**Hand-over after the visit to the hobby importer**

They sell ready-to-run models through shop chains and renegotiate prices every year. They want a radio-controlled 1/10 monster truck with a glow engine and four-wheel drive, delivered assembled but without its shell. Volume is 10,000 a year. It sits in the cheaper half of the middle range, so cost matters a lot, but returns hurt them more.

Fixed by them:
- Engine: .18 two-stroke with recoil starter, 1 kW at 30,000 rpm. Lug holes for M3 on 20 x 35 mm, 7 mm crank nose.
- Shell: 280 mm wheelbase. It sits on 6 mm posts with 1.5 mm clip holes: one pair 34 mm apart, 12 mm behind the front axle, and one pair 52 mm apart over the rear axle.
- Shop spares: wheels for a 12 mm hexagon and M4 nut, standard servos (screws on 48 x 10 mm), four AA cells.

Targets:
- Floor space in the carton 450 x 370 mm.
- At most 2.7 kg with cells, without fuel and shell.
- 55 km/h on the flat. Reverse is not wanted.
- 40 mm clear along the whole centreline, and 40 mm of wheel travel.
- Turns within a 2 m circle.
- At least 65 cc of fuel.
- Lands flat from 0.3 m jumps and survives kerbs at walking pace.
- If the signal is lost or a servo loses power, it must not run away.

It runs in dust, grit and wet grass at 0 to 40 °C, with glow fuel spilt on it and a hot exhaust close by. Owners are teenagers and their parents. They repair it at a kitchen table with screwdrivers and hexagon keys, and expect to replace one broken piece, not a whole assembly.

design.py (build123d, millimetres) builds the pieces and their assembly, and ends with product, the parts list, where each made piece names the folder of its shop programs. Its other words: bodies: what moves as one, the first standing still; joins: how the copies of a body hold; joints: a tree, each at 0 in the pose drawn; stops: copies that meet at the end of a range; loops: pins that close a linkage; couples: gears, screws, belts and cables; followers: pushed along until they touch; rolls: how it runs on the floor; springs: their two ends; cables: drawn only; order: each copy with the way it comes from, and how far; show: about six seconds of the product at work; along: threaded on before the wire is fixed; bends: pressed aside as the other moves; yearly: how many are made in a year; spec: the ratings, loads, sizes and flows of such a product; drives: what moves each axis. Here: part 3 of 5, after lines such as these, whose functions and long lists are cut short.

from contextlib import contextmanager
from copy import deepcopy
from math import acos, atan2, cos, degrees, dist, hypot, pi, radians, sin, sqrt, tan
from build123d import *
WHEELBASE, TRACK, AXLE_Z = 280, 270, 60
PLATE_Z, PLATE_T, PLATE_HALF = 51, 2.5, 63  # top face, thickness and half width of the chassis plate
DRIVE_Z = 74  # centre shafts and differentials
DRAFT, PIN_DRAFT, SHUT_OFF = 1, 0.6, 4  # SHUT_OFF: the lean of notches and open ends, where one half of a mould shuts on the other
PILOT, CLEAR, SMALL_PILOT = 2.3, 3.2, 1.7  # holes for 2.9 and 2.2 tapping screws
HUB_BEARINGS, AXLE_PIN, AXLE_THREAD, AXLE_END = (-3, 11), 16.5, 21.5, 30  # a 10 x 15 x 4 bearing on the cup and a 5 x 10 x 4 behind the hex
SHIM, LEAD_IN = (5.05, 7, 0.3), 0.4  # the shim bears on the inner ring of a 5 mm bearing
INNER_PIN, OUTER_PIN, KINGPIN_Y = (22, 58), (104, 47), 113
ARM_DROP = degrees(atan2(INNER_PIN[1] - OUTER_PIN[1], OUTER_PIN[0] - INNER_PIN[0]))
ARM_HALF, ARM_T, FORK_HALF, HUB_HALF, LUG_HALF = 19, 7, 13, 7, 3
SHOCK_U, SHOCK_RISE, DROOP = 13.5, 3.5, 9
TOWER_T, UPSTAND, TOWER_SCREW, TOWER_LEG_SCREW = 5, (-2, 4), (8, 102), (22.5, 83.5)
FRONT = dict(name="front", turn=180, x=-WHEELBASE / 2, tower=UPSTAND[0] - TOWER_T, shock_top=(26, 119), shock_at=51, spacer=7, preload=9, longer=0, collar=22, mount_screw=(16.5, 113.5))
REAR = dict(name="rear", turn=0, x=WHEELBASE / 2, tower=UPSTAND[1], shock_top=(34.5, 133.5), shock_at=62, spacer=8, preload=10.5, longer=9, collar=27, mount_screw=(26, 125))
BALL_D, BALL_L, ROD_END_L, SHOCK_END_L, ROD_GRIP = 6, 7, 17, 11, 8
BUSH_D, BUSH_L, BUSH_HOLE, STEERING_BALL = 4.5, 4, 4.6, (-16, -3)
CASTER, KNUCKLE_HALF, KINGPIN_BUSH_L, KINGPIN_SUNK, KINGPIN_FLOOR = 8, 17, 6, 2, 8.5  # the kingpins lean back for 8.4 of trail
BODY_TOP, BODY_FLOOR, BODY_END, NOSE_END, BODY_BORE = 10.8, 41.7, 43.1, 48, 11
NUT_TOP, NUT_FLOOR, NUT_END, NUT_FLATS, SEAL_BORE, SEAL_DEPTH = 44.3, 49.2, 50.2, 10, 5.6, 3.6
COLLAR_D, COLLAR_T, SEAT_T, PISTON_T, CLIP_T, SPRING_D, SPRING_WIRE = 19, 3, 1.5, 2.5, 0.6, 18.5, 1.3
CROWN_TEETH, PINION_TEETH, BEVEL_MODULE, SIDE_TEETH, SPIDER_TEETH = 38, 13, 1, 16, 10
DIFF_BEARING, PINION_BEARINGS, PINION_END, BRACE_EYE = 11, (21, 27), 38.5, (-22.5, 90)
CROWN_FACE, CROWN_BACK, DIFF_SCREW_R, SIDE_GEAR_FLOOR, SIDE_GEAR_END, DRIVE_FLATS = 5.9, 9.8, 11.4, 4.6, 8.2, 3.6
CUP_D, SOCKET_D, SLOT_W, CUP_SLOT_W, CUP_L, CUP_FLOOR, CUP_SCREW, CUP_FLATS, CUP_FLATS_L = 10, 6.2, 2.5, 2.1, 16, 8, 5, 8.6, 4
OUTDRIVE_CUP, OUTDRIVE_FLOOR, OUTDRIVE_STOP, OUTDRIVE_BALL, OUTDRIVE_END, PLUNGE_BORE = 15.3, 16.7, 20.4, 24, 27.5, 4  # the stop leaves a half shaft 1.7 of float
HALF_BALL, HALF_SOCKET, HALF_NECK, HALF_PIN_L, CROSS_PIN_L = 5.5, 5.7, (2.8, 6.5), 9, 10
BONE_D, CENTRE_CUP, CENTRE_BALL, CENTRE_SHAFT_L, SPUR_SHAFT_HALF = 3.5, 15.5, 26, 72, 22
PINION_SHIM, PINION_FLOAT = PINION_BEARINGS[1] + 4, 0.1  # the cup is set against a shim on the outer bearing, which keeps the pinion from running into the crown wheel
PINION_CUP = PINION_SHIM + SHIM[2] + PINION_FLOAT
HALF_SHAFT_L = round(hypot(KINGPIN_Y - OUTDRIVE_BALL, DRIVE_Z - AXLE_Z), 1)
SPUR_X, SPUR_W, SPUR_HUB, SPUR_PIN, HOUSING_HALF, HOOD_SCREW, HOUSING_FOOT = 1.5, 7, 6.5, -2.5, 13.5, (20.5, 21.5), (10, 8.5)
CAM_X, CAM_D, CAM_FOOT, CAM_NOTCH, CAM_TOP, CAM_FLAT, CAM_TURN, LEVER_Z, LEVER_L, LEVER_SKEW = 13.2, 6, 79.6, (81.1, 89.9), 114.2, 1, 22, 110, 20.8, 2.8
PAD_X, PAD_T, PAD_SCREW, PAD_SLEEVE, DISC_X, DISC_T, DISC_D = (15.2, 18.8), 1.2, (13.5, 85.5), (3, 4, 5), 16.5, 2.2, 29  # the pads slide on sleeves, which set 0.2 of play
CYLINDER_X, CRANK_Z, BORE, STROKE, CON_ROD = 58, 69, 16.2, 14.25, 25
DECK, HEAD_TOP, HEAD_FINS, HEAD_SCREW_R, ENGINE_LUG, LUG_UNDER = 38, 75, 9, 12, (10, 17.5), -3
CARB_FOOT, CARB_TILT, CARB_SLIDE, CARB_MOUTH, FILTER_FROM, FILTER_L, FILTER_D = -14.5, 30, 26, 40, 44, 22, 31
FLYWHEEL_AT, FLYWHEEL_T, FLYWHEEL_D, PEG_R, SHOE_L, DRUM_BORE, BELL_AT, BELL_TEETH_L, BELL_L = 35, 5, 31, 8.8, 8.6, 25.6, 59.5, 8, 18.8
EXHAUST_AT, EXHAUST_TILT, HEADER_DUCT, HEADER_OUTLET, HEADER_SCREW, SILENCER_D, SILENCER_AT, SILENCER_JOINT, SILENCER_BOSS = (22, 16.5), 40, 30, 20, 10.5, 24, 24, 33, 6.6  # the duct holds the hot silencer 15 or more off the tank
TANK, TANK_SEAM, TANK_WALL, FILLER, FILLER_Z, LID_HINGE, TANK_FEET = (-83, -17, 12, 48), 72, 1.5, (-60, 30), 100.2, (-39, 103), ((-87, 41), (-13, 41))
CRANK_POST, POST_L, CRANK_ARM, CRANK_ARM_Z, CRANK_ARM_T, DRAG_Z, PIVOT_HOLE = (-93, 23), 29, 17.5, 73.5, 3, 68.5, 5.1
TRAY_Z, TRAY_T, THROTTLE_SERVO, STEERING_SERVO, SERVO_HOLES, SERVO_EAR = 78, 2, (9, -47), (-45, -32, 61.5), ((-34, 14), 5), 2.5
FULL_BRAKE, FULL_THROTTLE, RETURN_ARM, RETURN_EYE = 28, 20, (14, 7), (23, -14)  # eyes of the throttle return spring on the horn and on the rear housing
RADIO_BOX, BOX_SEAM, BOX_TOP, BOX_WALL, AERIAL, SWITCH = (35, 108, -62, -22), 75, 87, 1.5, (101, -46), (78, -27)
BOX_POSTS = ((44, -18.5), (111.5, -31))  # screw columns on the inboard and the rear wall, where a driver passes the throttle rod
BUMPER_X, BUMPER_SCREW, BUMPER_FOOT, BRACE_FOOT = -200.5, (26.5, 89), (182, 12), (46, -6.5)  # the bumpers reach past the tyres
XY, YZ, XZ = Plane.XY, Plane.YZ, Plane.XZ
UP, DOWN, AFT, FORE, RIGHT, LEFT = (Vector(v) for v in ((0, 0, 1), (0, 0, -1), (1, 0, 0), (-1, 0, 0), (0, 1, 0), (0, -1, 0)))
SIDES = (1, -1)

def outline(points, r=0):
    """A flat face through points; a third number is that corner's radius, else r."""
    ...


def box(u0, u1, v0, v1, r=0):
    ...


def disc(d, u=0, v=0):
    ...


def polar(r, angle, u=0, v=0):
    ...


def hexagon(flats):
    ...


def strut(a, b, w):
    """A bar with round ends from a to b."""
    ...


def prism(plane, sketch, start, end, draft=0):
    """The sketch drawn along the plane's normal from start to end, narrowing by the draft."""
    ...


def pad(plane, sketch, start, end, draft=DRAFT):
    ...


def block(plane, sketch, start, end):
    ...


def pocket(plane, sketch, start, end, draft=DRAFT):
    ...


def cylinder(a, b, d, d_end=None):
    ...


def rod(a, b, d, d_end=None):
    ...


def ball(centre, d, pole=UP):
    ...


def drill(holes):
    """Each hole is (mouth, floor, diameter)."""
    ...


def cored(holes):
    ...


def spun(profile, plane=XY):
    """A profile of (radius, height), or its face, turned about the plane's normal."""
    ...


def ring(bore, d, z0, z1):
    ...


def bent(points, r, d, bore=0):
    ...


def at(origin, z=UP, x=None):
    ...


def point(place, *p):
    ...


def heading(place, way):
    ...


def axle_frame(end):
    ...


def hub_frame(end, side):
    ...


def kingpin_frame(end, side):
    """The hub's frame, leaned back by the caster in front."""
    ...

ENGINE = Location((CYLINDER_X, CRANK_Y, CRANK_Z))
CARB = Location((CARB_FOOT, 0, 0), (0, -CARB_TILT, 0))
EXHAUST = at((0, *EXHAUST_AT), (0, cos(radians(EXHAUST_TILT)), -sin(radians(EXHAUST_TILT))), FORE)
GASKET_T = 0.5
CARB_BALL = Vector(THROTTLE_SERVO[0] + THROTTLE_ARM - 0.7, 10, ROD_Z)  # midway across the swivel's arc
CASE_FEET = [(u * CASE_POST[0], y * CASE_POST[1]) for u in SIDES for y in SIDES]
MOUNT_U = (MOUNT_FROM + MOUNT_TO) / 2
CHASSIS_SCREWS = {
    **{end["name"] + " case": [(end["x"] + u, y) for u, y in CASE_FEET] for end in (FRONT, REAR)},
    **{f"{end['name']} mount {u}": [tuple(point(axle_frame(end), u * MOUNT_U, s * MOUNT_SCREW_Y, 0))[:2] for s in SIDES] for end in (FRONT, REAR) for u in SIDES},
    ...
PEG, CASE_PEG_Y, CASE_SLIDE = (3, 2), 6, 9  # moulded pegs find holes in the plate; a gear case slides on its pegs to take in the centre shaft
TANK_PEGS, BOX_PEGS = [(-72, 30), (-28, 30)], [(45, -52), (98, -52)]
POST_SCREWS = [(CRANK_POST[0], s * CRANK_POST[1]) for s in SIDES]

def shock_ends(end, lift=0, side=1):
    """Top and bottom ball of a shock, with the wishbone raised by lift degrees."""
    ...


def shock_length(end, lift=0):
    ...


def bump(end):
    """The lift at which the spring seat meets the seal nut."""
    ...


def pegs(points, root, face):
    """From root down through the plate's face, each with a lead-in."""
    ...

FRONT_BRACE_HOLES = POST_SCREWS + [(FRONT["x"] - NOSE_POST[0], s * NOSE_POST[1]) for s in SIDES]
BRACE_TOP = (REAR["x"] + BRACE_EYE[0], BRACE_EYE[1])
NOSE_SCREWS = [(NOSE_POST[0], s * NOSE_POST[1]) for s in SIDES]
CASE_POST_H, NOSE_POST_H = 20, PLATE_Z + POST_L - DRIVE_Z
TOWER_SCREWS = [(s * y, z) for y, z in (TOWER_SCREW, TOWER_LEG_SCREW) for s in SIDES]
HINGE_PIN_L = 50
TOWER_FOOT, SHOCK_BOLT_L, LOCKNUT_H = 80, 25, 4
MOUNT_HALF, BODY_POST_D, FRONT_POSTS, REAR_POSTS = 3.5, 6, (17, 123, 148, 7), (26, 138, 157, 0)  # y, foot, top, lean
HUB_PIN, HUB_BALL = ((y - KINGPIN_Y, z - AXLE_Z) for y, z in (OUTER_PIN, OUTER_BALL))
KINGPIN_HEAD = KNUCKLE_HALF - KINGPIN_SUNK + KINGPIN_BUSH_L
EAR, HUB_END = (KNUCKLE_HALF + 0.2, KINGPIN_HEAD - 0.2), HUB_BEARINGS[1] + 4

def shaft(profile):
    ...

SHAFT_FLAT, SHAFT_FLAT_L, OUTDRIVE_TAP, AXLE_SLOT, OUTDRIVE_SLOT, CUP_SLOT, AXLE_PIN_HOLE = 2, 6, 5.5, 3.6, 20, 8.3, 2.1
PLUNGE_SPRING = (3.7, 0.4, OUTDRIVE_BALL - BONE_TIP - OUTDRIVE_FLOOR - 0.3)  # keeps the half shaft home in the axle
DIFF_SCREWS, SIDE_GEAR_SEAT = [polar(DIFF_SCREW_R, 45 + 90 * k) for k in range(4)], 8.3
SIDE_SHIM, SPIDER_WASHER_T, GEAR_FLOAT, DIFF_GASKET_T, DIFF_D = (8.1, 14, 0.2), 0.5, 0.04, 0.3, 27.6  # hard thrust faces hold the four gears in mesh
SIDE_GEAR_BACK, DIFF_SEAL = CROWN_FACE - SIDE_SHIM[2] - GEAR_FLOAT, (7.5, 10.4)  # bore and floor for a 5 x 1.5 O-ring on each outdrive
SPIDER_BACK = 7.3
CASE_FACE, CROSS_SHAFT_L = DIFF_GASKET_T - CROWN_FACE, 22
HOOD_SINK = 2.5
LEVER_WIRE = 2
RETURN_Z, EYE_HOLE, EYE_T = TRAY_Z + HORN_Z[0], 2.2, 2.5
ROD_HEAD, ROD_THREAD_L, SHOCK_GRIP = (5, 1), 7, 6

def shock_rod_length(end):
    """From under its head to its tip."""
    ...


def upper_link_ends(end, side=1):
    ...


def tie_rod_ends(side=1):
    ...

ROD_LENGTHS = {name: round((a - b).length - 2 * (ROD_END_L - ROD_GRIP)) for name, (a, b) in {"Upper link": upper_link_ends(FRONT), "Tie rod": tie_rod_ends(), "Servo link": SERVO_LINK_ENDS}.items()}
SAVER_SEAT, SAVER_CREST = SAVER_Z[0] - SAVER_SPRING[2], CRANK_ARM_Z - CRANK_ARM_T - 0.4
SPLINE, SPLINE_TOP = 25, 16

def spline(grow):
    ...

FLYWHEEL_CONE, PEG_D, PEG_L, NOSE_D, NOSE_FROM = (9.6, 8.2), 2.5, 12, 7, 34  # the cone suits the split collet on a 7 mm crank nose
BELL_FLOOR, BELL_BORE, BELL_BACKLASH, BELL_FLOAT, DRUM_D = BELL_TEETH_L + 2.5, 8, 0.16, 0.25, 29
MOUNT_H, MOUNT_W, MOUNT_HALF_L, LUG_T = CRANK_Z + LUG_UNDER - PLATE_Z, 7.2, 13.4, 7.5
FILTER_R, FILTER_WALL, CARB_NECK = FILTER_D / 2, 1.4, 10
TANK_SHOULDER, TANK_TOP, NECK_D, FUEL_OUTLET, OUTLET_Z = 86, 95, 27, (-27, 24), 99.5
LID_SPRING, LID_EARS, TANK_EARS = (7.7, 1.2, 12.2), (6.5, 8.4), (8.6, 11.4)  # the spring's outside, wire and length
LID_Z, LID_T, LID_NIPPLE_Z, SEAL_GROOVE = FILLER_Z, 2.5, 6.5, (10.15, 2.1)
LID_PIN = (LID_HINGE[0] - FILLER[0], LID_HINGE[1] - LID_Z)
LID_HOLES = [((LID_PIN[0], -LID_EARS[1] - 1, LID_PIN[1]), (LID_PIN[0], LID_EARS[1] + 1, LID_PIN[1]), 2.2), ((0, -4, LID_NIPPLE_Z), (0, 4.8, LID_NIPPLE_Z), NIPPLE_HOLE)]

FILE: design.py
def make_tank_lid():
    (x, z), (r, w) = LID_PIN, SEAL_GROOVE
    with BuildPart() as part:
        pad(XY, disc(31) + box(-22, 0, -4, 4, 2), 0, LID_T)
        for s in SIDES:
            pad(XY, box(8, x + 2.7, s * LID_EARS[0], s * LID_EARS[1], 0.8), 0, z + 2.6, PIN_DRAFT)
        pad(XY, box(-3.6, 3.6, -3.6, 6.6, 2.5), 1, LID_NIPPLE_Z + 3.4)
        pad(XY, box(-19, -2, -1, 1), 1, LID_T + 1.5)
        add(spun([(r - 1.7, 0), (r, 0), (r, -w), (r + 0.75, -w), (r + 0.25, -w - 1), (r - 1.6, -w - 1)]))  # plug with the groove for its O-ring
        cored([((0, 4.2, 0), (0, 4.2, LID_NIPPLE_Z + 0.5), 2)])
        drill(LID_HOLES)
    return part.part


def box_plan(grow):
    x0, x1, y0, y1 = RADIO_BOX
    return box(x0 - grow, x1 + grow, y0 - grow, y1 + grow, 3 + grow)


BOX_FILLET, RIB_FILLET, COLUMN_D = BOX_WALL / 2, 0.4, 6.6  # inside corners and rib roots


def box_walls(part, grow, end):
    """From the seam to end, with a screw column blended into the inboard and the rear wall."""
    pad(XY, box_plan(grow), BOX_SEAM, end)
    for (x, y), inward in zip(BOX_POSTS, (-90, 180)):
        pad(XY, strut((x, y), polar(3, inward, x, y), COLUMN_D), BOX_SEAM, end)
        fillet(part.edges(Select.NEW).filter_by(lambda edge: edge.bounding_box().size.Z > abs(end - BOX_SEAM) / 2), BOX_FILLET)


def hollow(grow, start, end):
    """The room inside the box or its lid, rounded into the floor at its end."""
    room = prism(XY, box_plan(grow), start, end, DRAFT)[0]
    return room.fillet(BOX_FILLET, room.edges().group_by(Axis.Z)[0 if end < start else -1])


def box_rib(part, sketch, root, tip):
    pad(XY, sketch, root, tip, PIN_DRAFT)
    fillet(part.edges(Select.LAST).filter_by_position(Axis.Z, root - 0.01, root + 0.01), RIB_FILLET)


LEAD_NOTCH = (-37, -31.5, 70)
HOLDER, CELL_L, CELL_PITCH = (77, -44.9, PLATE_Z + BOX_WALL + 14.8), 50.3, 7.45  # four AA cells


def box_room():
    notch = box(RADIO_BOX[0] - 1, RADIO_BOX[0] + 3, *LEAD_NOTCH[:2])
    return [hollow(-BOX_WALL, BOX_SEAM + 1.5, PLATE_Z + BOX_WALL), *prism(XY, notch, BOX_SEAM + 1.5, LEAD_NOTCH[2], SHUT_OFF)]


def make_radio_box():
    with BuildPart() as part:
        box_walls(part, 0, PLATE_Z)
        pegs(BOX_PEGS, PLATE_Z + 0.5, PLATE_Z)
        pad(XY, box_plan(-0.55), BOX_SEAM, BOX_SEAM + 1.5)
        add(box_room(), mode=Mode.SUBTRACT)
        for rib in (box(47.2, 48.2, -55, -33), box(55, 100, -29.6, -28.6)):  # round the cell holder
            box_rib(part, rib, PLATE_Z + BOX_WALL, PLATE_Z + 9)
        cored([((*p, PLATE_Z), (*p, PLATE_Z + 9), PILOT) for p in BOX_POSTS] + [((*p, BOX_SEAM), (*p, BOX_SEAM - 12), PILOT) for p in BOX_POSTS])
    return part.part


LEAD_SLITS = (-32.9, -35.6)


def make_lead_grommet():  # grips the two servo leads in the notch
    x, (y0, y1, z) = RADIO_BOX[0], LEAD_NOTCH
    lean = (BOX_SEAM - z) * tan(radians(SHUT_OFF))
    with BuildPart() as part:
        block(XY, box(x - 0.9, x + BOX_WALL + 1, y0 - 0.7, y1 + 0.7), z, BOX_SEAM)
        for y, s in zip((y1, y0), SIDES):  # grooves for the notch's edges
            pocket(YZ, outline([(y, BOX_SEAM), (y - s * lean, z), (y + s, z), (y + s, BOX_SEAM)]), x, x + BOX_WALL + 0.1, 0)
        for y in LEAD_SLITS:
            pocket(XY, box(x - 2, x + 4, y - 0.5, y + 0.5), BOX_SEAM, z + 0.7, 0)
    return part.part


LID_COLUMN, SWITCH_SCREW = BOX_SEAM + 9, 9.5

def lid_room():
    return prism(XY, box_plan(-0.47), BOX_SEAM, BOX_SEAM + 1.7)[0] + hollow(-BOX_WALL + 0.3, BOX_SEAM + 1, BOX_TOP - BOX_WALL)


def make_radio_lid():
    x, y = SWITCH
    with BuildPart() as part:
        box_walls(part, 0.4, LID_COLUMN)
        pad(XY, box_plan(0.4), BOX_SEAM, BOX_TOP)
        chamfer(part.faces().sort_by(Axis.Z)[-1].edges(), 1)
        pad(XY, box(69, 74, RADIO_BOX[2] - 1, RADIO_BOX[2] + 1, 0.4), BOX_SEAM, BOX_SEAM + 1.5)  # lug to lift it by
        pad(XY, box(57, 104, -50, -33, 1), BOX_TOP - 1, BOX_TOP + 0.4)
        add(spun([(0, BOX_TOP), (4.2, BOX_TOP), (3.2, BOX_TOP + 2), (3, BOX_TOP + 7), (0, BOX_TOP + 7)], Plane((*AERIAL, 0))))
        add(lid_room(), mode=Mode.SUBTRACT)
        for s in SIDES:  # ribs over the cell holder's ends
            box_rib(part, box(-0.7, 0.7, 3, 12).moved(Location((HOLDER[0] + s * 27, HOLDER[1], 0))), BOX_TOP - BOX_WALL, HOLDER[2] + 15)
        pocket(XY, box(x - 4, x + 4, y - 2, y + 2), BOX_TOP, BOX_TOP - 2, 0)
        cored([((*p, LID_COLUMN), (*p, BOX_SEAM), 3) for p in BOX_POSTS] + [((*AERIAL, BOX_TOP + 7), (*AERIAL, BOX_TOP + 1), 2.28), ((*AERIAL, BOX_TOP + 1), (*AERIAL, BOX_TOP - 2), 1.3)])
        drill([((x + s * SWITCH_SCREW, y, BOX_TOP), (x + s * SWITCH_SCREW, y, BOX_TOP - 2), 2.2) for s in SIDES])
    return part.part


def make_switch_cover():
    with BuildPart() as part:
        pad(XY, box(-12.5, 12.5, -3.8, 3.8, 2), 0, 1)
        pad(XY, box(-7, 7, -3.7, 3.7, 1.5), 0.5, 8)
        pocket(XY, box(-5.8, 5.8, -2.5, 2.5, 0.8), 0, 6.8)
        drill([((s * SWITCH_SCREW, 0, 0), (s * SWITCH_SCREW, 0, 1), 2.2) for s in SIDES])
    return part.part


# ---------------------------------------------------------------- the bought engine: the origin is where crank and cylinder axes cross
CARB_PLANE, PISTON_PIN_Z = Plane(CARB), sqrt(CON_ROD ** 2 - (STROKE / 2) ** 2)
HEAD_SCREWS = [polar(HEAD_SCREW_R, 45 + 90 * k) for k in range(4)]
CRANK_PLANE, LINER_FOOT, BACKPLATE = Plane((0, 0, 0), RIGHT, FORE), 12, 13.5


def make_crankcase():
    with BuildPart() as part:
        add(spun([(0, -BACKPLATE), (13.5, -BACKPLATE), (13.5, 13), (9.5, 16), (9, 34), (0, 34)], CRANK_PLANE))
        rod((0, 0, 0), (0, 0, DECK), 26)
        for k in range(8):
            half = 13.8 + 0.35 * k
            block(XY, box(-half, half, -half, half, 10), DECK - 1.2 - 2.7 * (7 - k), DECK - 2.7 * (7 - k))
        for x, y in HEAD_SCREWS:
            rod((x, y, DECK - 12), (x, y, DECK), 6)
        block(XY, box(-MOUNT_HALF_L, MOUNT_HALF_L, -21, 21, 2), LUG_UNDER, LUG_UNDER + LUG_T)
        block(XY, box(-5, 5, -13.6, 0, 1), 5, 20)
        block(CARB_PLANE, disc(14), 4, 17)
        block(Plane(EXHAUST), box(-7, 7, -14, 14, 3), -7, 0)
        block(Plane(EXHAUST), box(-7, 7, -7, 7, 2), -15, -6)
        pocket(Plane(EXHAUST), box(-5.4, 5.4, -19, -7), 0, 15, 0)
        drill([((BACKPLATE, 0, 0), (-7.5, 0, 0), 22.5), ((0, 0, 0), (-12.5, 0, 0), 21), ((0, 0, 0), (-34, 0, 0), 12.1), ((-34, 0, 0), (-30, 0, 0), 14), ((0, 0, DECK), (0, 0, LINER_FOOT), 19), ((0, 0, 20), (0, 0, 0), 17),
               (point(CARB, 0, 0, 18), point(CARB, 0, 0, 9), 10), (point(CARB, 0, 0, 10), point(CARB, 0, 0, 2), 6.5), (point(EXHAUST, 0, 0, 1), point(EXHAUST, 0, 0, -18), 7.5)])
        pocket(XY, box(-3.5, 3.5, -11.8, 0, 1), 4, 28, 0)  # transfer passage
        drill([((x, y, DECK), (x, y, DECK - 9), 3) for x, y in HEAD_SCREWS] + [((u * ENGINE_LUG[0], s * ENGINE_LUG[1], -4), (u * ENGINE_LUG[0], s * ENGINE_LUG[1], 6), CLEAR) for u in SIDES for s in SIDES])
        drill([(point(EXHAUST, 0, s * HEADER_SCREW, 0), point(EXHAUST, 0, s * HEADER_SCREW, -6.5), 3) for s in SIDES])
    return part.part


def make_liner():
    with BuildPart() as part:
        add(spun([(BORE / 2, LINER_FOOT), (9.5, LINER_FOOT), (9.5, DECK), (10.3, DECK), (10.3, DECK + 1), (BORE / 2, DECK + 1)]))
        pocket(XY, box(-4, 4, 0, 11), 24.5, 29.5, 0)  # exhaust port
        pocket(XY, box(-3.5, 3.5, -11, 0), 24.5, 27.5, 0)  # transfer port
    return part.part


def make_cooling_head():
    pitch = (HEAD_TOP - DECK - 1 - 1.6) / (HEAD_FINS - 1)
    with BuildPart() as part:
        rod((0, 0, DECK + 1), (0, 0, HEAD_TOP), 31)
        for k, d in enumerate((38, 43, 45, 45, 44.5, 44, 43.5, 43, 42)):
            block(XY, disc(d + 1.5) & box(1 - d / 2, d / 2 - 1, 1 - d / 2, d / 2 - 1), DECK + 1 + k * pitch, DECK + 2.6 + k * pitch)
        well = disc(15) + [strut((0, 0), p, 6.4) for p in HEAD_SCREWS]
        pocket(XY, well, HEAD_TOP, DECK + 7, 0)
        drill([((*p, HEAD_TOP), (*p, DECK), CLEAR) for p in HEAD_SCREWS] + [((0, 0, DECK), (0, 0, HEAD_TOP), 6.35)])
        add(cylinder((0, 0, DECK + 1), (0, 0, DECK + 3), 11, 6.35), mode=Mode.SUBTRACT)
    return part.part


def make_glow_plug():  # 1/4-32 thread
    with BuildPart() as part:
        rod((0, 0, -4), (0, 0, 0), 6.35)
        block(XY, hexagon(8), 0, 4)
        rod((0, 0, 4), (0, 0, 10), 2.4)
    return part.part


PILOT_FROM, CLIP_AT = BELL_AT - BELL_FLOOR - 0.6, BELL_AT + 0.6 + SHIM[2] + BELL_FLOAT


def make_crankshaft():
    with BuildPart() as part:
        shaft([(10.25, 2.4), (10.25, 7.3), (6.8, 7.3), (6.8, 7.5), (6, 7.5), (6, 30), (NOSE_D / 2, 30),
               (NOSE_D / 2, FLYWHEEL_AT + FLYWHEEL_T - 0.5), (3, FLYWHEEL_AT + FLYWHEEL_T - 0.5), (3, PILOT_FROM), (2.5, PILOT_FROM), (2.5, CLIP_AT), (2, CLIP_AT), (2, CLIP_AT + 0.75), (2.5, CLIP_AT + 0.75), (2.5, CLIP_AT + 2.4)])
        rod((STROKE / 2, 0, 3), (STROKE / 2, 0, -3), 4.5)
        drill([((0, 0, 0), (0, 0, 24), 8)])
        pocket(XY, box(-3.5, 3.5, -7, 0), 14.5, 22, 0)  # rotary inlet valve
    return part.part


def make_connecting_rod():
    with BuildPart() as part:
        block(XY, disc(7) + disc(6.6, CON_ROD) + box(0, CON_ROD, -1.7, 1.7) - [disc(4.56), disc(4.06, CON_ROD)], -2.2, 2.2)
    return part.part


def make_piston():
    with BuildPart() as part:
        rod((0, 0, -7), (0, 0, 6.5), BORE - 0.06)
        pocket(XY, disc(14.4) & box(-2.4, 2.4, -8, 8), -7, 4.5, 0)
        drill([((0, 0, -7), (0, 0, -3.4), 14.4)])
        rod((-4, 0, 0), (4, 0, 0), 4)
    return part.part


STARTER_SPOUT, STARTER_GRIP = Vector(24, -12, 10), Vector(54, -45, 55)
STARTER_WAY = (STARTER_GRIP - STARTER_SPOUT).normalized()


def make_starter():
    with BuildPart() as part:
        rod((3.2, 0, 0), (BACKPLATE, 0, 0), 22.45)
        block(YZ, box(-15, 15, -15, 15, 6), BACKPLATE, 17)
        block(YZ, box(-17, 17, -17, 17, 9), 17, 31)
        chamfer(part.faces().sort_by(Axis.X)[-1].edges(), 2)
        add(cylinder(STARTER_SPOUT - STARTER_WAY * 6, STARTER_SPOUT + STARTER_WAY * 12, 9))
    return part.part


def make_starter_handle():
    reach = (STARTER_GRIP - STARTER_SPOUT).length
    with BuildPart() as part:
        shaft([(3.4, 12), *(p for z in (14, 17, 20, 23) for p in ((3.4, z), (4, z + 0.7), (3.4, z + 1.4))), (3.4, 27), (2.2, 31), (3, reach - 20), (4, reach - 19), (4.6, reach)])
        block(XZ, outline([(-21, reach - 3, 1), (0, reach - 5.5, 20), (21, reach - 3, 1), (21, reach + 3.5, 2), (0, reach + 6, 60), (-21, reach + 3.5, 2)]), -5, 5)
        fillet(part.edges().filter_by(lambda edge: abs(abs(edge.center().Y) - 5) < 1e-3 and edge.center().Z > reach + 1), 0.9)
        pocket(XY, box(-17, 17, -1.2, 1.2, 1), reach + 7, reach + 2, 0)  # channel for the cord's knot
    return part.part


NEEDLE_Y, NEEDLE_TOP = 20, CARB_SLIDE + 15  # the main needle stands clear of the air filter, for a screwdriver
CARB_INLET, INLET_WAY = Vector(0, NEEDLE_Y, CARB_SLIDE + 6.5), Vector(-cos(radians(CARB_TILT)), 0, sin(radians(CARB_TILT))) * 11


def make_carburettor():
    with BuildPart() as part:
        shaft([(5, 9), (5, 17), (6.2, 17), (6.2, CARB_MOUTH - 6), (CARB_NECK / 2, CARB_MOUTH - 6), (CARB_NECK / 2, CARB_MOUTH)])
        rod((0, -9, CARB_SLIDE), (0, NEEDLE_Y + 3, CARB_SLIDE), 11)
        rod((0, NEEDLE_Y, CARB_SLIDE), (0, NEEDLE_Y, NEEDLE_TOP), 5.5)
        pocket(XY, box(-3, 3, NEEDLE_Y - 0.4, NEEDLE_Y + 0.4), NEEDLE_TOP, NEEDLE_TOP - 1.2, 0)
        rod(CARB_INLET, CARB_INLET + INLET_WAY, 2.7)
        rod(CARB_INLET + INLET_WAY * 0.75, CARB_INLET + INLET_WAY, 3.2, 2.7)  # barb
        drill([((0, 0, 0), (0, 0, CARB_MOUTH), 6.5), ((0, -9, CARB_SLIDE), (0, 8, CARB_SLIDE), 7.56)])
        drill([(CARB_INLET, CARB_INLET + INLET_WAY, 1.4), ((0, NEEDLE_Y, CARB_SLIDE + 8), (0, NEEDLE_Y, CARB_SLIDE - 1), 1.8), ((0, NEEDLE_Y, CARB_SLIDE), (0, 7, CARB_SLIDE), 1.2)])  # fuel way and jet
    return part.part


def make_exhaust_gasket():
    with BuildPart() as part:
        block(XY, box(-7, 7, -14, 14, 3) - [disc(8.8), *(disc(CLEAR, 0, s * HEADER_SCREW) for s in SIDES)], 0, GASKET_T)
    return part.part


def make_throttle_slide():
    axis, stud = point(CARB, 0, 0, CARB_SLIDE), point(ENGINE.inverse(), CARB_BALL)
    with BuildPart() as part:
        rod(axis + RIGHT * 3, axis + RIGHT * stud.Y, 7.5)
        block(XY, box(stud.X - 4, stud.X + 4.6, stud.Y - 3.5, stud.Y + 3.5, 1), axis.Z - 4.2, stud.Z - BALL_L / 2)
        drill([(stud, stud + DOWN * 11, 2)])
    return part.part


# ---------------------------------------------------------------- other bought parts
def make_servo():
    with BuildPart() as part:
        block(XY, box(-30, 10, -10, 10, 1.2), -25, 7)
        block(XZ, outline([(-29, 7), (9.5, 7), (7.5, 10.5), (-8, 10.5), (-11, 9.3), (-26, 9.3)]), -9, 9)
        block(XY, box(-37, 17, -9, 9, 1.5), 0, SERVO_EAR)
        block(XZ, outline([(-36.5, SERVO_EAR), (16.5, SERVO_EAR), (10, 5), (-30, 5)]), -0.7, 0.7)
        rod((0, 0, 7), (0, 0, 12), 12)
        drill([((0, 0, 12), (0, 0, 4), 6.06)] + [((x, s * SERVO_HOLES[1], 0), (x, s * SERVO_HOLES[1], 3), CLEAR) for x in SERVO_HOLES[0] for s in SIDES])
    return part.part


def make_servo_output():
    with BuildPart() as part:
        rod((0, 0, 4), (0, 0, 12.5), 6)
        block(XY, spline(0), 12.5, SPLINE_TOP)
        drill([((0, 0, SPLINE_TOP), (0, 0, 8), 3)])
    return part.part


RECEIVER, RECEIVER_SIZE, PLUG_X, PLUG_Y, PLUG_L, PLUG_DEPTH = (42.2, -42, PLATE_Z + BOX_WALL), (9.4, 33, 17), 1.5, (10, 0, -10), 11, 7


def make_receiver():
    w, l, h = RECEIVER_SIZE
    with BuildPart() as part:
        block(XY, box(-w / 2, w / 2, -l / 2, l / 2, 1), 0, h)
        pocket(XY, box(1 - w / 2, w / 2 - 1, 1 - l / 2, l / 2 - 1), 1, h - 8, 0)
        pocket(XY, box(1 - w / 2, 2.2 - w / 2, 1 - l / 2, l / 2 - 1), 1, h - 1, 0)
        pocket(XY, box(-1, 3.8, -15, 15), h, h - 1, 0)
        pocket(XY, box(-w / 2, 0, -4, 4), 4, 6, 0)
        for y in PLUG_Y:
            pocket(XY, plug_section().moved(Location((PLUG_X, y, 0))), h, h - PLUG_DEPTH, 0)
    return part.part


def make_receiver_board():
    w, l, h = RECEIVER_SIZE
    with BuildPart() as part:
        block(XY, box(1 - w / 2, 2.2 - w / 2, 1 - l / 2, l / 2 - 1), 1, h - 1)
        block(YZ, box(-12, -7, 3, 8) + box(-2, 4, 2, 8) + box(8, 13, 4, 7), 2.2 - w / 2, 3.4 - w / 2)  # radio, controller and crystal
    return part.part


def plug_section():
    return outline([(-1.3, -4), (1.3, -4), (1.3, 3.2), (0.5, 4), (-1.3, 4)])


def make_plug():
    with BuildPart() as part:
        block(XY, offset(plug_section(), 0.02, kind=Kind.INTERSECTION, mode=Mode.PRIVATE).face(), 0, PLUG_L)
    return part.part


def make_cell_holder():
    with BuildPart() as part:
        block(YZ, box(-15.1, 15.1, -14.8, 14.8, 3), -28.5, 28.5)
        for s in SIDES:
            pocket(YZ, box(-16, 16, s * (CELL_PITCH + 2.85), s * 16), -CELL_L / 2, CELL_L / 2, 0)
        drill([((-CELL_L / 2, y * CELL_PITCH, z * CELL_PITCH), (CELL_L / 2, y * CELL_PITCH, z * CELL_PITCH), 14.65) for y in SIDES for z in SIDES])
    return part.part


def make_cell():
    with BuildPart() as part:
        shaft([(6.75, 0), (7.15, 0.5), (7.15, 48.6), (6.75, 49.1), (2.55, 49.1), (2.55, CELL_L)])
    return part.part


def make_switch():
    with BuildPart() as part:
        block(XY, box(-12, 12, -2.5, 2.5), -2, 0)
        block(XY, box(-7.5, 7.5, -2.5, 2.5), -7, -2)
        pocket(XY, box(-3.5, 3.5, -1.55, 1.55), 0, -4, 0)
        drill([((s * SWITCH_SCREW, 0, 0), (s * SWITCH_SCREW, 0, -2), 2) for s in SIDES])
    return part.part


def make_switch_knob():
    with BuildPart() as part:
        block(XY, box(-1.5, 1.5, -1.5, 1.5), -4, 6)
    return part.part


AERIAL_TUBE = [(0, 0, 0), (0, 0, 30), (-5, 9, 72)]


def make_aerial_tube():
    with BuildPart() as part:
        add(bent(AERIAL_TUBE, 150, 2.4, 1.3))
    return part.part


def rod_end(length, thread, d=BALL_D, stud=0):
    """A ball link's eye; its shank points along x."""
    with BuildPart() as part:
        block(XY, disc(d + 3), -1.25, 1.25)
        add(spun([(0, d / 2), (1.2, d / 2), (1.2, d / 2 + 0.4), (thread / 2 + 1.3, min(d, length - 0.5)), (thread / 2 + 1.3, length), (0, length)], YZ))
        add(ball((0, 0, 0), d + 0.06), mode=Mode.SUBTRACT)
        if stud:
            rod((length, 0, 0), (length + stud, 0, 0), thread)
        else:
            drill([((length, 0, 0), (max(length - ROD_GRIP - 2, d / 2 + 1.5), 0, 0), thread)])
    return part.part


def pivot_ball(d, bore):
    with BuildPart() as part:
        add(ball((0, 0, 0), d))
        rod((0, 0, -BALL_L / 2), (0, 0, BALL_L / 2), bore + 1)
        drill([((0, 0, -4), (0, 0, 4), bore)])
    return part.part


def tube(bore, d, length):
    with BuildPart() as part:
        add(ring(bore, d, 0, length))
    return part.part


def bearing(bore, d, width, inner, flange=0):
    """The outer ring carries the shields, which lie 0.2 below its faces."""
    race, rim, low = bore / 2 + (d - bore) * 0.15, d / 2 - (d - bore) * 0.11, -0.6 * flange
    shields = [(rim, width), (rim, width - 0.2), (race + 0.05, width - 0.2), (race + 0.05, low + 0.2), (rim, low + 0.2), (rim, low)]
    outside = [(d / 2 + 0.6, low), (d / 2 + 0.6, 0)] if flange else []
    with BuildPart() as part:
        add(ring(bore, 2 * race, low, width) if inner else spun(shields + outside + [(d / 2, 0), (d / 2, width)]))
    return part.part


def o_ring(bore, cord):
    with BuildPart() as part:
        Torus((bore + cord) / 2, cord / 2)
    return part.part


def screw(head, d, length):
    """Heads: pan and tapping flat with a cross recess, button, cap and other flat with a hexagon socket; the tapping sizes are pointed."""
    r, tapping = d / 2, d in (2.2, 2.9)
    shank = [(0, -length), (0.1 * d, -length), (r, 0.8 * d - length)] if tapping else [(0, -length), (0.77 * r, -length), (r, 0.12 * d - length)]
    wide = {"pan": 0.95, "button": 0.95, "cap": 0.917, "flat": 0.95 if tapping else 1.12}[head] * d
    top = {"pan": 0.83, "button": 0.55, "cap": 1, "flat": 0}[head] * d
    crown = {"pan": [(r, 0), (wide, 0), (wide, top, 0.38 * d)], "button": [(r, 0), (wide, 0), (wide, 0.25), (0.55 * d, top, 1)], "cap": [(r, 0), (wide, 0), (wide, top, 0.3)], "flat": [(r, r - wide), (wide, 0)]}[head]
    with BuildPart() as part:
        add(spun(shank + crown + [(0, top)]))
        recess = box(-0.45 * d, 0.45 * d, -0.1 * d, 0.1 * d) + box(-0.1 * d, 0.1 * d, -0.45 * d, 0.45 * d) if tapping or head == "pan" else hexagon(0.66 * d)
        pocket(XY, recess, top, top - 0.35 * d, 0)
    return part.part


def set_screw():
    with BuildPart() as part:
        shaft([(1.15, -3), (1.5, -2.64), (1.5, 0)])
        pocket(XY, hexagon(1.5), 0, -1.2, 0)
    return part.part


def nut(d, flats, height, insert=0):
    with BuildPart() as part:
        block(XY, hexagon(flats), 0, height)
        if insert:
            add(spun([(0, height), (flats * 0.47, height), (flats * 0.47, insert, 0.6), (0, insert)]))
        drill([((0, 0, 0), (0, 0, 9), d)])
    return part.part


def dowel(d, length):
    with BuildPart() as part:
        shaft([(0.4 * d, 0), (d / 2, 0.1 * d), (d / 2, length - 0.1 * d), (0.4 * d, length)])
    return part.part


def e_clip(groove, d, t):
    with BuildPart() as part:
        block(XY, disc(d) - disc(groove) - outline([(0, -0.42 * groove), (d, -0.55 * groove), (d, 0.55 * groove), (0, 0.42 * groove)]), 0, t)
    return part.part


def make_rod_collar():
    with BuildPart() as part:
        add(ring(2.05, 6.4, -2, 2))
        drill([((0, 0, 0), (4, 0, 0), 3)])
    return part.part


def nipple(tail):
    with BuildPart() as part:
        shaft([(1.5, -tail), (1.5, 6), (1.8, 6), (1.3, 9)])
        block(XY, hexagon(5), 0, 3)
        drill([((0, 0, -tail), (0, 0, 9), 1.5)])
    return part.part


HOSE_D, HOSE_BORE, PICK_UP = 5, 2.6, (PLATE_Z + 4, TANK_TOP - 2.5)
FUEL_HOSE = [(*FUEL_OUTLET, OUTLET_Z + 3.2), (*FUEL_OUTLET, 113.5), (-16, 48, 116), *(point(ENGINE * CARB, CARB_INLET + INLET_WAY * k) for k in (2.9, 0.45))]


def make_fuel_hose():
    with BuildPart() as part:
        add(bent(FUEL_HOSE, 7, HOSE_D, HOSE_BORE))
    return part.part


def cable_tie(d):
    with BuildPart() as part:
        add(ring(d, d + 1.8, -1.25, 1.25))
        block(XY, box(d / 2 + 0.5, d / 2 + 4, -2, 2), -2, 2)
    return part.part


def hose_clamp(d):
    """A worm-drive clamp; its slotted screw lies across the hose."""
    with BuildPart() as part:
        add(ring(d, d + 1.2, -4, 4))
        block(XY, box(d / 2 + 0.3, d / 2 + 6, -6, 6), -4, 4)
        rod((d / 2 + 3.2, 5, 0), (d / 2 + 3.2, 10, 0), 5.5)
        pocket(XY, box(d / 2 + 2.7, d / 2 + 3.7, 8.8, 11), -4, 4, 0)
    return part.part


LID_LEG = (LID_SPRING[2] - LID_SPRING[1]) / 2 - 0.1
LID_SPRING_TIPS = ((-14, -LID_LEG, LID_Z + LID_T + LID_SPRING[1] / 2 - LID_HINGE[1]), (11, LID_LEG, TANK_TOP + LID_SPRING[1] / 2 - LID_HINGE[1]))


RETURN_ENDS = [Vector(x, y, RETURN_Z + EYE_T / 2) for x, y in ((THROTTLE_SERVO[0] + RETURN_ARM[0], THROTTLE_SERVO[1] + RETURN_ARM[1]), RETURN_EYE)]
HOOK_SEAT = EYE_HOLE / 2 - 0.4  # from the middle of an eye to the inside of its hook
RETURN_SPRING = (5, 0.6, (RETURN_ENDS[1] - RETURN_ENDS[0]).length - 2 * HOOK_SEAT)  # outside, wire, length inside the hooks at idle


def make_return_spring():
    d, wire, length = RETURN_SPRING
    r = (d - wire) / 2 + 0.2
    with BuildPart() as part:
        add(ring(d - 2 * wire, d, 2 * r - wire, length - 2 * r + wire))
        for z, s in ((r - wire / 2, 1), (length - r + wire / 2, -1)):
            add(Solid.make_torus(r, wire / 2, Plane((0, 0, z), z_dir=RIGHT)))
            rod((-r + 0.1, 0, z + s * r), (r - 0.1, 0, z + s * r), wire + 0.1)
    return part.part


def make_lid_pin():
    with BuildPart() as part:
        grip = 2 * TANK_EARS[1]
        shaft([(1.75, -0.8), (1.75, 0), (1, 0), (1, grip), (0.75, grip), (0.75, grip + 0.45), (1, grip + 0.45), (1, grip + 2), (0.8, grip + 2.2)])
    return part.part


def make_lid_spring():
    d, wire, length = LID_SPRING
    with BuildPart() as part:
        add(ring(d - 2 * wire - 0.1, d, -length / 2, length / 2).rotate(Axis.X, 90))
        for (x, z), tip in zip((polar((d - wire) / 2, 102), polar((d - wire) / 2, 42)), LID_SPRING_TIPS):
            rod((x, tip[1], z), tip, wire)
    return part.part


# ---------------------------------------------------------------- where each copy stands, in the order of assembly
places, bodies, joins, benches = {}, {"frame": []}, [], [[]]
joints, loops, couples, stops, springs, followers, bends, wheels = [], [], [], [], [], [], [], []


def copy(piece, place, body="frame"):
    places.setdefault(piece, []).append(place)
    name = f"{piece}-{len(places[piece])}"
    bodies.setdefault(body, []).append(name)
    return name


def numbers(v):
    return [round(c, 4) for c in v]


def step(names, way, travel=30, **how):
    benches[-1].append({"put": names, **(how or {"from": numbers(way), "travel": travel})} if benches[-1] else {"put": names})


def put(piece, place, body="frame", way=None, travel=30, **how):
    """One copy, which comes along way, or else from its own +z."""
    name = copy(piece, place, body)
    step([name], heading(place, UP) if way is None else way, travel, **how)
    return name


@contextmanager
def group(name, way, travel=40, **how):
    benches.append([])
    yield
    steps = benches.pop()
    benches[-1].append({"group": name, "steps": steps})
    if len([s for s in benches[-1] if "put" in s]):
        step(["@" + name], way, travel, **how)
    else:
        benches[-1].append({"put": ["@" + name]})


def screws(piece, frames, body="frame", travel=35):
    names = [copy(piece, place, body) for place in frames]
    step(names, heading(frames[0], UP), travel)
    return names


def from_below(points, piece="Chassis screw"):
    return screws(piece, [at((*p, PLATE_Z - PLATE_T), DOWN) for p in points])


def put_bearing(kind, place, inner, outer, way=None):
    names = [copy(kind + " inner", place, inner), copy(kind + " outer", place, outer)]
    step(names, heading(place, UP) if way is None else way)
    return names


def joint(name, kind, on, moves, origin, axis, span=None, **more):
    joints.append({"name": name, "type": kind, "on": on, "moves": moves, "at": numbers(origin), "axis": numbers(axis), **({"range": span} if span else {}), **more})


def loop(first, second, origin, axis, **more):
    loops.append({"between": [first, second], "at": numbers(origin), "axis": numbers(axis), **more})


def put_rod_end(eye, sphere, centre, along, axis, body, holder):
    along = along.normalized()
    names = [copy(eye, at(centre, axis - along * axis.dot(along), along), body), copy(sphere, at(centre, axis), holder)]
    step(names, -along, 15)
    return names


def put_link(piece, name, ends, axes, holders, way, stud=False):
    """A rod with a ball link at each end, and the screws through its balls; on a stud the first takes a locknut."""
    (a, b), along = ends, (ends[1] - ends[0]).normalized()
    with group(name, way, 12):
        put(piece, at((a + b) / 2 - along * ROD_LENGTHS[piece] / 2, along), name)
        for centre, toward, axis, holder in zip(ends, (along, -along), axes, holders):
            put_rod_end("Rod end", "Pivot ball", centre, toward, axis, name, holder)
    for fastener, centre, axis, holder in zip(("Locknut" if stud else "Screw 13", "Screw 13"), ends, axes, holders):
        put(fastener, at(centre + axis * BALL_L / 2, axis), holder, travel=15)
    joint(name, "ball", holders[0], name, a, along)
    loop(name, holders[1], b, axes[1], type="ball")


def put_cup_screw(cup):
    put("Set screw", cup * at((SHAFT_FLAT + 3, 0, CUP_SCREW), AFT), "centre drive", travel=10)


def put_dogbone(piece, name, place, length, body, way, pin_piece="Cross pin", pin_length=CROSS_PIN_L):
    with group(name, way, 15):
        bone = put(piece, place, body)
        for z in (0, length):
            joins.append([pin := put(pin_piece, place * at((-pin_length / 2, 0, z), AFT), body, travel=12), bone, "press"])
    return pin


def put_collar(place, body, travel=40):
    collar = put("Rod collar", place, body, travel=travel)
    put("Set screw", place * at((4, 0, 0), AFT), body, travel=10)
    return collar


def corner_name(end, side):
    """side is the sign of y in the axle's own frame."""
    return f"{end['name']} {'left' if (side > 0) == (end is FRONT) else 'right'}"


def centre_drive():
    middle, body = Location((SPUR_X, 0, DRIVE_Z)), "centre drive"
    along = lambda x, way=AFT: at((x, 0, DRIVE_Z), way, UP)
    with group("centre drive", UP):
        spindle = put("Spur shaft", along(0), body)
        put("Spur hub", along(SPUR_X), body, FORE)
        joins.append([put("Cross pin", at((SPUR_X + SPUR_PIN, -CROSS_PIN_L / 2, DRIVE_Z), RIGHT), body, travel=12), spindle, "press"])
        spur = put("Spur gear", along(SPUR_X), body, AFT)
        for s, half in ((1, "Rear housing"), (-1, "Front housing")):
            put_bearing("Small bearing", along(SPUR_X + s * SPUR_HUB, AFT * s), body, "frame")
            put(half, middle, way=AFT * s)
        screws("Screw 19", [middle * at((HOOD_SINK - HOUSING_HALF, s * HOOD_SCREW[0], HOOD_SCREW[1]), FORE) for s in SIDES])
        with group("brake cam", UP):
            cam = put("Brake cam", Location((CAM_X, 0, 0), (0, 0, CAM_TURN)), "brake cam")
            lever = put("Brake lever", place := Location((CAM_X, 0, 0), (0, 0, -LEVER_SKEW)), "brake cam", heading(place, FORE), 10)
            put("Set screw", at((CAM_X, 0, LEVER_Z + LEVER_WIRE / 2 + 3)), "brake cam", travel=10)
        screws("Pad sleeve", [at((SPUR_X + HOUSING_HALF, s * PAD_SCREW[0], PAD_SCREW[1]), AFT) for s in SIDES])
        inner = put("Brake pad", at((PAD_X[0], 0, PAD_SCREW[1]), AFT, RIGHT), "brake pad")
        for s in SIDES:
            with group(f"centre cup {s}", AFT * s, 15):
                if s > 0:
                    put("Brake disc", along(DISC_X), body)
                put("Drive cup", along(s * CENTRE_CUP, AFT * s), body, AFT * s, 10)
            put_cup_screw(along(s * CENTRE_CUP, AFT * s))
        put("Brake pad", at((PAD_X[1], 0, PAD_SCREW[1]), AFT, RIGHT))
        screws("Screw 13", [at((PAD_X[1] + PAD_T, s * PAD_SCREW[0], PAD_SCREW[1]), AFT) for s in SIDES])
    from_below(CHASSIS_SCREWS["housing"])
    joint("spur", "hinge", "frame", body, (SPUR_X, 0, DRIVE_Z), AFT)
    joint("brake cam", "hinge", "frame", "brake cam", (CAM_X, 0, 96), UP, [0, 3])  # from its stop to where the pads grip the floating disc; play and wear add up to 17 degrees
    stops.append({"joint": "brake cam", "at": 0, "between": [lever, "Rear housing-1"]})
    joint("brake pad", "slide", "frame", "brake pad", (PAD_X[0], 0, PAD_SCREW[1]), AFT, [-0.2, 0.2])
    followers.append({"joint": "brake pad", "between": [inner, cam], "pushed": True})
    return spur

def gear_case(end):
    frame, name = axle_frame(end) * Location((0, 0, DRIVE_Z)), end["name"]
    on = lambda origin, z, x=UP: frame * at(origin, z, x)
    way, diff, zero = lambda v: heading(frame, v), name + " differential", (0, 0, 0)
    put_dogbone("Centre shaft", name + " centre shaft", on((CENTRE_BALL - WHEELBASE / 2, 0, 0), AFT), CENTRE_SHAFT_L, name + " centre shaft", way(AFT))
    joint(name + " centre shaft", "slide", "centre drive", name + " centre shaft", point(frame, CENTRE_BALL - WHEELBASE / 2, 0, 0), AFT, [-0.86, 0.86])
    side_gears, outdrives = {}, {}

    def output(side):
        body, place = corner_name(end, side) + " outdrive", on(zero, RIGHT * side)
        put_bearing("Large bearing", on((0, side * DIFF_BEARING, 0), RIGHT * side), diff, "frame")
        put("Outdrive seal", place * Location((0, 0, DIFF_SEAL[1] - 0.75)), diff, way(LEFT * side), 20)
        put("Side gear shim", place * Location((0, 0, CROWN_FACE - SIDE_SHIM[2])), diff, way(LEFT * side), 20)
        side_gears[side] = put("Side gear", place, body, way(LEFT * side), 20)
        outdrives[side] = put("Outdrive", place, body, travel=15)
        put("Side gear screw", on((0, side * 3.2, 0), LEFT * side), body, travel=20)
        joint(body, "hinge", diff, body, point(place, 0, 0, 10), LEFT)

    with group(name + " gear case", None, path=[numbers(way(AFT) * CASE_SLIDE), numbers(UP * 60)]):
        put("Lower gear case", frame)
        with group(name + " gears", UP):
            put("Differential case", on(zero, RIGHT), diff)
            output(1)
            with group(name + " spiders", way(LEFT), 15):
                put("Cross shaft", on((0, 0, -CROSS_SHAFT_L / 2), UP, AFT), diff)
                spiders = [put("Spider gear", on(zero, UP * s, Vector(*polar(1, 90 + 180 / SPIDER_TEETH))), f"{name} spider {k + 1}", travel=10) for k, s in enumerate(SIDES)]
                for s in SIDES:
                    put("Spider washer", on((0, 0, s * (SPIDER_BACK + GEAR_FLOAT)), UP * s, AFT), diff, travel=10)
            put("Differential gasket", on((0, CASE_FACE, 0), LEFT), diff, travel=10)
            with group(name + " crown wheel", way(LEFT), 15):
                crown = put("Crown wheel", on(zero, LEFT, FORE), diff)
                output(-1)
            screws("Crown screw", [on((u, -CROWN_BACK, z), LEFT) for u, z in DIFF_SCREWS], diff, 15)
            with group(name + " pinion", way(FORE), 15):
                pinion = put("Pinion", on(zero, FORE, RIGHT), "centre drive")
                for z in PINION_BEARINGS:
                    put_bearing("Small bearing", on((-z, 0, 0), FORE), "centre drive", "frame")
                put("Shim", on((-PINION_SHIM, 0, 0), FORE), "centre drive")
                put("Drive cup", cup := on((-PINION_CUP, 0, 0), FORE), "centre drive")
                put_cup_screw(cup)
        put("Upper gear case", frame)
        screws("Screw 32", [on((*p, CASE_POST_H), UP, AFT) for p in CASE_FEET])
        if end is REAR:
            screws("Screw 13", [on((*p, NOSE_POST_H), UP, AFT) for p in NOSE_SCREWS])
    from_below(CHASSIS_SCREWS[name + " case"])
    joint(diff, "hinge", "frame", diff, frame.position, LEFT)
    couples.append({"follows": diff, "drive": "spur", "ratio": PINION_TEETH / CROWN_TEETH, "between": [crown, pinion]})
    first, second = (corner_name(end, s) + " outdrive" for s in SIDES)
    hand = way(RIGHT).Y
    for k, s in enumerate(SIDES):
        joint(f"{name} spider {k + 1}", "hinge", diff, f"{name} spider {k + 1}", point(frame, 0, 0, s * 6), UP * s)
        couples.append({"follows": f"{name} spider {k + 1}", "drive": first, "ratio": hand * SIDE_TEETH / SPIDER_TEETH, "between": [spiders[k], side_gears[1]]})
    couples.append({"follows": second, "drive": f"{name} spider 1", "ratio": -hand * SPIDER_TEETH / SIDE_TEETH, "between": [side_gears[-1], spiders[0]]})
    return outdrives


def put_shock(end, side, corner):
    frame, name, more = axle_frame(end), end["name"].capitalize(), end["longer"]
    top, bottom = (point(frame, p) for p in shock_ends(end, 0, side))
    out, down, length = heading(frame, AFT), (bottom - top).normalized(), (bottom - top).length
    on = lambda z, way=1: at(top + down * z, down * way, out - down * out.dot(down))
    body, rod_body, head = corner + " shock", corner + " shock rod", length - SHOCK_END_L + SHOCK_GRIP - shock_rod_length(end)
    with group(body, UP, 20):
        barrel = put(name + " shock body", on(0), body)
        put("Preload collar", on(end["collar"]), body)
        with group(rod_body, -down, 60):
            put(name + " shock rod", on(head), rod_body)
            put("Shock piston", on(head), rod_body, travel=60)
            clip = put("Piston clip", on(head + PISTON_T), rod_body, heading(on(0), FORE), 8)
        for z in (0.9, 2.7):
            put("Rod seal", on(NOSE_END + more - SEAL_DEPTH + z), body)
        put("Seal washer", on(NOSE_END + more), body)
        seal_nut = put("Seal nut", on(NUT_END + more, -1), body, down)
        put("Bladder", on(0), body, -down, 15)
        put("Shock cap", on(0), body, -down, 15)
        put_rod_end("Shock eye", "Shock eye ball", top, down, out, body, "frame")
        spring = put(name + " spring", on(end["collar"] + COLLAR_T), rod_body, travel=70)
        seat = put("Spring seat", on(length - SHOCK_END_L, -1), rod_body, down)
        put_rod_end("Shock end", "Shock end ball", bottom, -down, out, rod_body, corner + " wishbone")
    put(name + " shock spacer", at(top - out * (BALL_L / 2 + end["spacer"]), out), way=UP, travel=10)
    put("Shock bolt", at(top + out * BALL_L / 2, out))
    put("Locknut", at(top + out * (BALL_L / 2 + LOCKNUT_H - SHOCK_BOLT_L), -out), travel=6)
    put("Screw 16", at(bottom + out * (19.9 - SHOCK_U), out), corner + " wishbone", travel=18)
    joint(body, "ball", "frame", body, top, down)
    joint(rod_body, "slide", body, rod_body, top + down * BODY_END, down, [round(shock_length(end, lift) - length, 2) for lift in (bump(end), -DROOP)], lifted=True)
    loop(rod_body, corner + " wishbone", bottom, out, type="ball")
    springs.append({"copy": spring, "from": [body, numbers(top + down * (end["collar"] + COLLAR_T))], "to": [rod_body, numbers(bottom - down * (SHOCK_END_L + SEAT_T))]})
    stops.extend([{"joint": corner + " lift", "at": bump(end), "between": [seat, seal_nut]}, {"joint": corner + " lift", "at": -DROOP, "between": [clip, barrel]}])


def suspension(end, outdrives):
    frame, name = axle_frame(end), end["name"]
    way = lambda v: heading(frame, v)
    put("Arm mount", frame * Location((-MOUNT_U, 0, 0), (0, 0, 180)), way=way(RIGHT), travel=60)
    from_below(CHASSIS_SCREWS[f"{name} mount -1"])
    for side in SIDES:
        corner, pin = corner_name(end, side), Vector(0, side * INNER_PIN[0], INNER_PIN[1])
        put(corner.capitalize() + " wishbone", frame * Location(pin, (0, 0, 90 - 90 * side)) * Rotation(-ARM_DROP, 0, 0), corner + " wishbone", way(RIGHT * side))
        put("Hinge pin", frame * at(pin + FORE * HINGE_PIN_L / 2, AFT), travel=55)
        joint(corner + " lift", "hinge", "frame", corner + " wishbone", point(frame, pin), way(AFT * side), [-DROOP, bump(end)], lifted=True)  # the wheel hangs lowest with the truck in the air
    put("Arm mount", frame * Location((MOUNT_U, 0, 0)), way=way(AFT))
    from_below(CHASSIS_SCREWS[f"{name} mount 1"])
    put(name.capitalize() + " tower", frame * Location((end["tower"], 0, 0)))
    if end is FRONT:
        put("Bumper brace", Location((BUMPER_X, 0, 0)), way=FORE)
        screws("Screw 19", [frame * at((end["tower"], s * TOWER_SCREW[0], TOWER_SCREW[1]), FORE) for s in SIDES], travel=22)
    else:
        screws("Tower bolt", [frame * at((end["tower"] + TOWER_T, s * TOWER_SCREW[0], TOWER_SCREW[1]), AFT) for s in SIDES])
        screws("Locknut", [frame * at((UPSTAND[0], s * TOWER_SCREW[0], TOWER_SCREW[1]), FORE) for s in SIDES], travel=7)
    head, foot, toward = (end["tower"], UPSTAND[1], FORE) if end is FRONT else (end["tower"] + TOWER_T, UPSTAND[0], AFT)
    screws("Tower bolt", [frame * at((head, *p), toward) for p in TOWER_SCREWS[2:]], travel=18)
    screws("Locknut", [frame * at((foot, *p), -toward) for p in TOWER_SCREWS[2:]], travel=6)
    put(name.capitalize() + " body mount", frame * Location((end["tower"] - MOUNT_HALF, 0, 0), (0, 0, end["turn"])))
    screws("Screw 13", [frame * at((end["tower"] - 2 * MOUNT_HALF, s * end["mount_screw"][0], end["mount_screw"][1]), FORE) for s in SIDES], travel=15)
    for side in SIDES:
        corner, hub, out = corner_name(end, side), kingpin_frame(end, side), way(RIGHT * side)
        wheel, carrier = corner + " wheel", corner + (" knuckle" if end is FRONT else " hub")
        inner, axle = point(frame, 0, side * OUTDRIVE_BALL, DRIVE_Z), lambda z: at(hub.position + out * z, out, UP)
        along = (inner - hub.position).normalized()
        floor = point(frame, 0, side * OUTDRIVE_FLOOR, DRIVE_Z)
        spring = put("Plunge spring", at(floor, out), corner + " outdrive", travel=12)
        springs.append({"copy": spring, "from": [corner + " outdrive", numbers(floor)], "to": [corner + " half shaft", numbers(floor + out * PLUNGE_SPRING[2])]})
        drive_pin = put_dogbone("Half shaft", corner + " half shaft", at(hub.position, along, UP - along * along.Z), HALF_SHAFT_L, corner + " half shaft", out, "Drive pin", HALF_PIN_L)
        with group(corner + " hub", out, 25):
            put("Knuckle" if end is FRONT else "Rear hub", hub * Rotation(0, 180 * (end is FRONT and side < 0), 0), carrier)
            for kind, z, s in zip(("Large bearing", "Small bearing"), HUB_BEARINGS, (-1, 1)):
                put_bearing(kind, axle(z), wheel, carrier, out * s)
            put("Stub axle", axle(0), wheel, -out, 50)
            put("Shim", axle(HUB_END), wheel)
            put("Axle pin", axle(AXLE_PIN) * at((-5, 0, 0), AFT), wheel, travel=12)
            put("Wheel hex", axle(0), wheel)
            if end is FRONT:
                put("Left C-hub" if side > 0 else "Right C-hub", hub, corner + " hub", -out)
                for s in SIDES:
                    put("Kingpin bush", hub * at((0, 0, s * (KNUCKLE_HALF - KINGPIN_SUNK)), UP * s), carrier, travel=10)
                    put("Kingpin screw", hub * at((0, 0, s * KINGPIN_HEAD), UP * s), carrier, travel=14)
        pin = point(hub_frame(end, side), 0, *HUB_PIN)
        put("Hinge bolt", at(pin + way(AFT) * FORK_HALF, way(AFT)), corner + " wishbone", travel=35)
        put("Locknut", at(pin - way(AFT) * FORK_HALF, way(FORE)), corner + " wishbone", travel=8)
        joint(corner + " hub", "hinge", corner + " wishbone", corner + " hub", pin, way(AFT * side))
        if end is FRONT:
            joint(corner + " kingpin", "hinge", corner + " hub", carrier, hub.position, heading(hub, UP))
        joint(wheel, "hinge", carrier, wheel, hub.position + out * 10, LEFT)
        joint(corner + " half shaft", "ball", wheel, corner + " half shaft", hub.position, along)
        loop(corner + " outdrive", corner + " half shaft", inner, AFT, type="slot", along=numbers(out))
        couples.append({"follows": wheel, "drive": name + " differential", "ratio": 1, "between": [drive_pin, outdrives[side]]})
        put_link("Upper link", corner + " upper link", upper_link_ends(end, side), [way(FORE), heading(hub, FORE * side)], ["frame", corner + " hub"], heading(hub, UP))
        put_shock(end, side, corner)


def bellcranks():
    for side, name in ((-1, "left bellcrank"), (1, "right bellcrank")):
        post = Location((CRANK_POST[0], side * CRANK_POST[1], 0))
        put("Steering pivot", post * Location((0, 0, PLATE_Z)))
        joint(name, "hinge", "frame", name, point(post, 0, 0, CRANK_ARM_Z), UP)
    from_below(POST_SCREWS, "Pivot screw")
    with group("bellcranks", UP):
        put("Drag link", Location((CRANK_POST[0] - CRANK_ARM, 0, DRAG_Z - BUSH_L + 0.2)), "drag link")
        for side, name in ((-1, "left bellcrank"), (1, "right bellcrank")):
            post = Location((CRANK_POST[0], side * CRANK_POST[1], 0))
            put("Bush", post * Location((-CRANK_ARM, 0, DRAG_Z - BUSH_L)), name, travel=10)
            crank = put("Bellcrank", post, name)
            put("Crank stud", post * at((-CRANK_ARM, 0, DRAG_Z - BUSH_L), DOWN), name, travel=22)  # carries the drag link below and the tie rod above
            if side < 0:
                put("Saver arm", post, name, DOWN)
                put("Saver spring", post * Location((0, 0, SAVER_SEAT)), name, DOWN)
                joins.append([put("Push-on ring", post * Location((0, 0, SAVER_SEAT - 0.8)), name, DOWN), crank, "clamp"])
    joint("drag link", "hinge", "left bellcrank", "drag link", (CRANK_POST[0] - CRANK_ARM, -CRANK_POST[1], DRAG_Z - 2), UP)
    loop("drag link", "right bellcrank", (CRANK_POST[0] - CRANK_ARM, CRANK_POST[1], DRAG_Z - 2), UP)


def tie_rods_and_braces():
    for side, name in ((-1, "left"), (1, "right")):
        put_link("Tie rod", name + " tie rod", tie_rod_ends(side), [UP, heading(kingpin_frame(FRONT, side), UP)], [name + " bellcrank", f"front {name} knuckle"], UP, stud=True)
    put("Front brace", Location((0, 0, PLATE_Z + POST_L)))
    screws("Button screw", [at((*p, PLATE_Z + POST_L + 3)) for p in FRONT_BRACE_HOLES[:2]])
    screws("Screw 16", [at((*p, PLATE_Z + POST_L + 3)) for p in FRONT_BRACE_HOLES[2:]])
    put("Rear brace", Location((0, BRACE_FOOT[1], 0)), way=LEFT)
    put("Screw 13", at((BRACE_TOP[0], BRACE_FOOT[1] - 3.5, BRACE_TOP[1]), LEFT))
    from_below(CHASSIS_SCREWS["brace"])
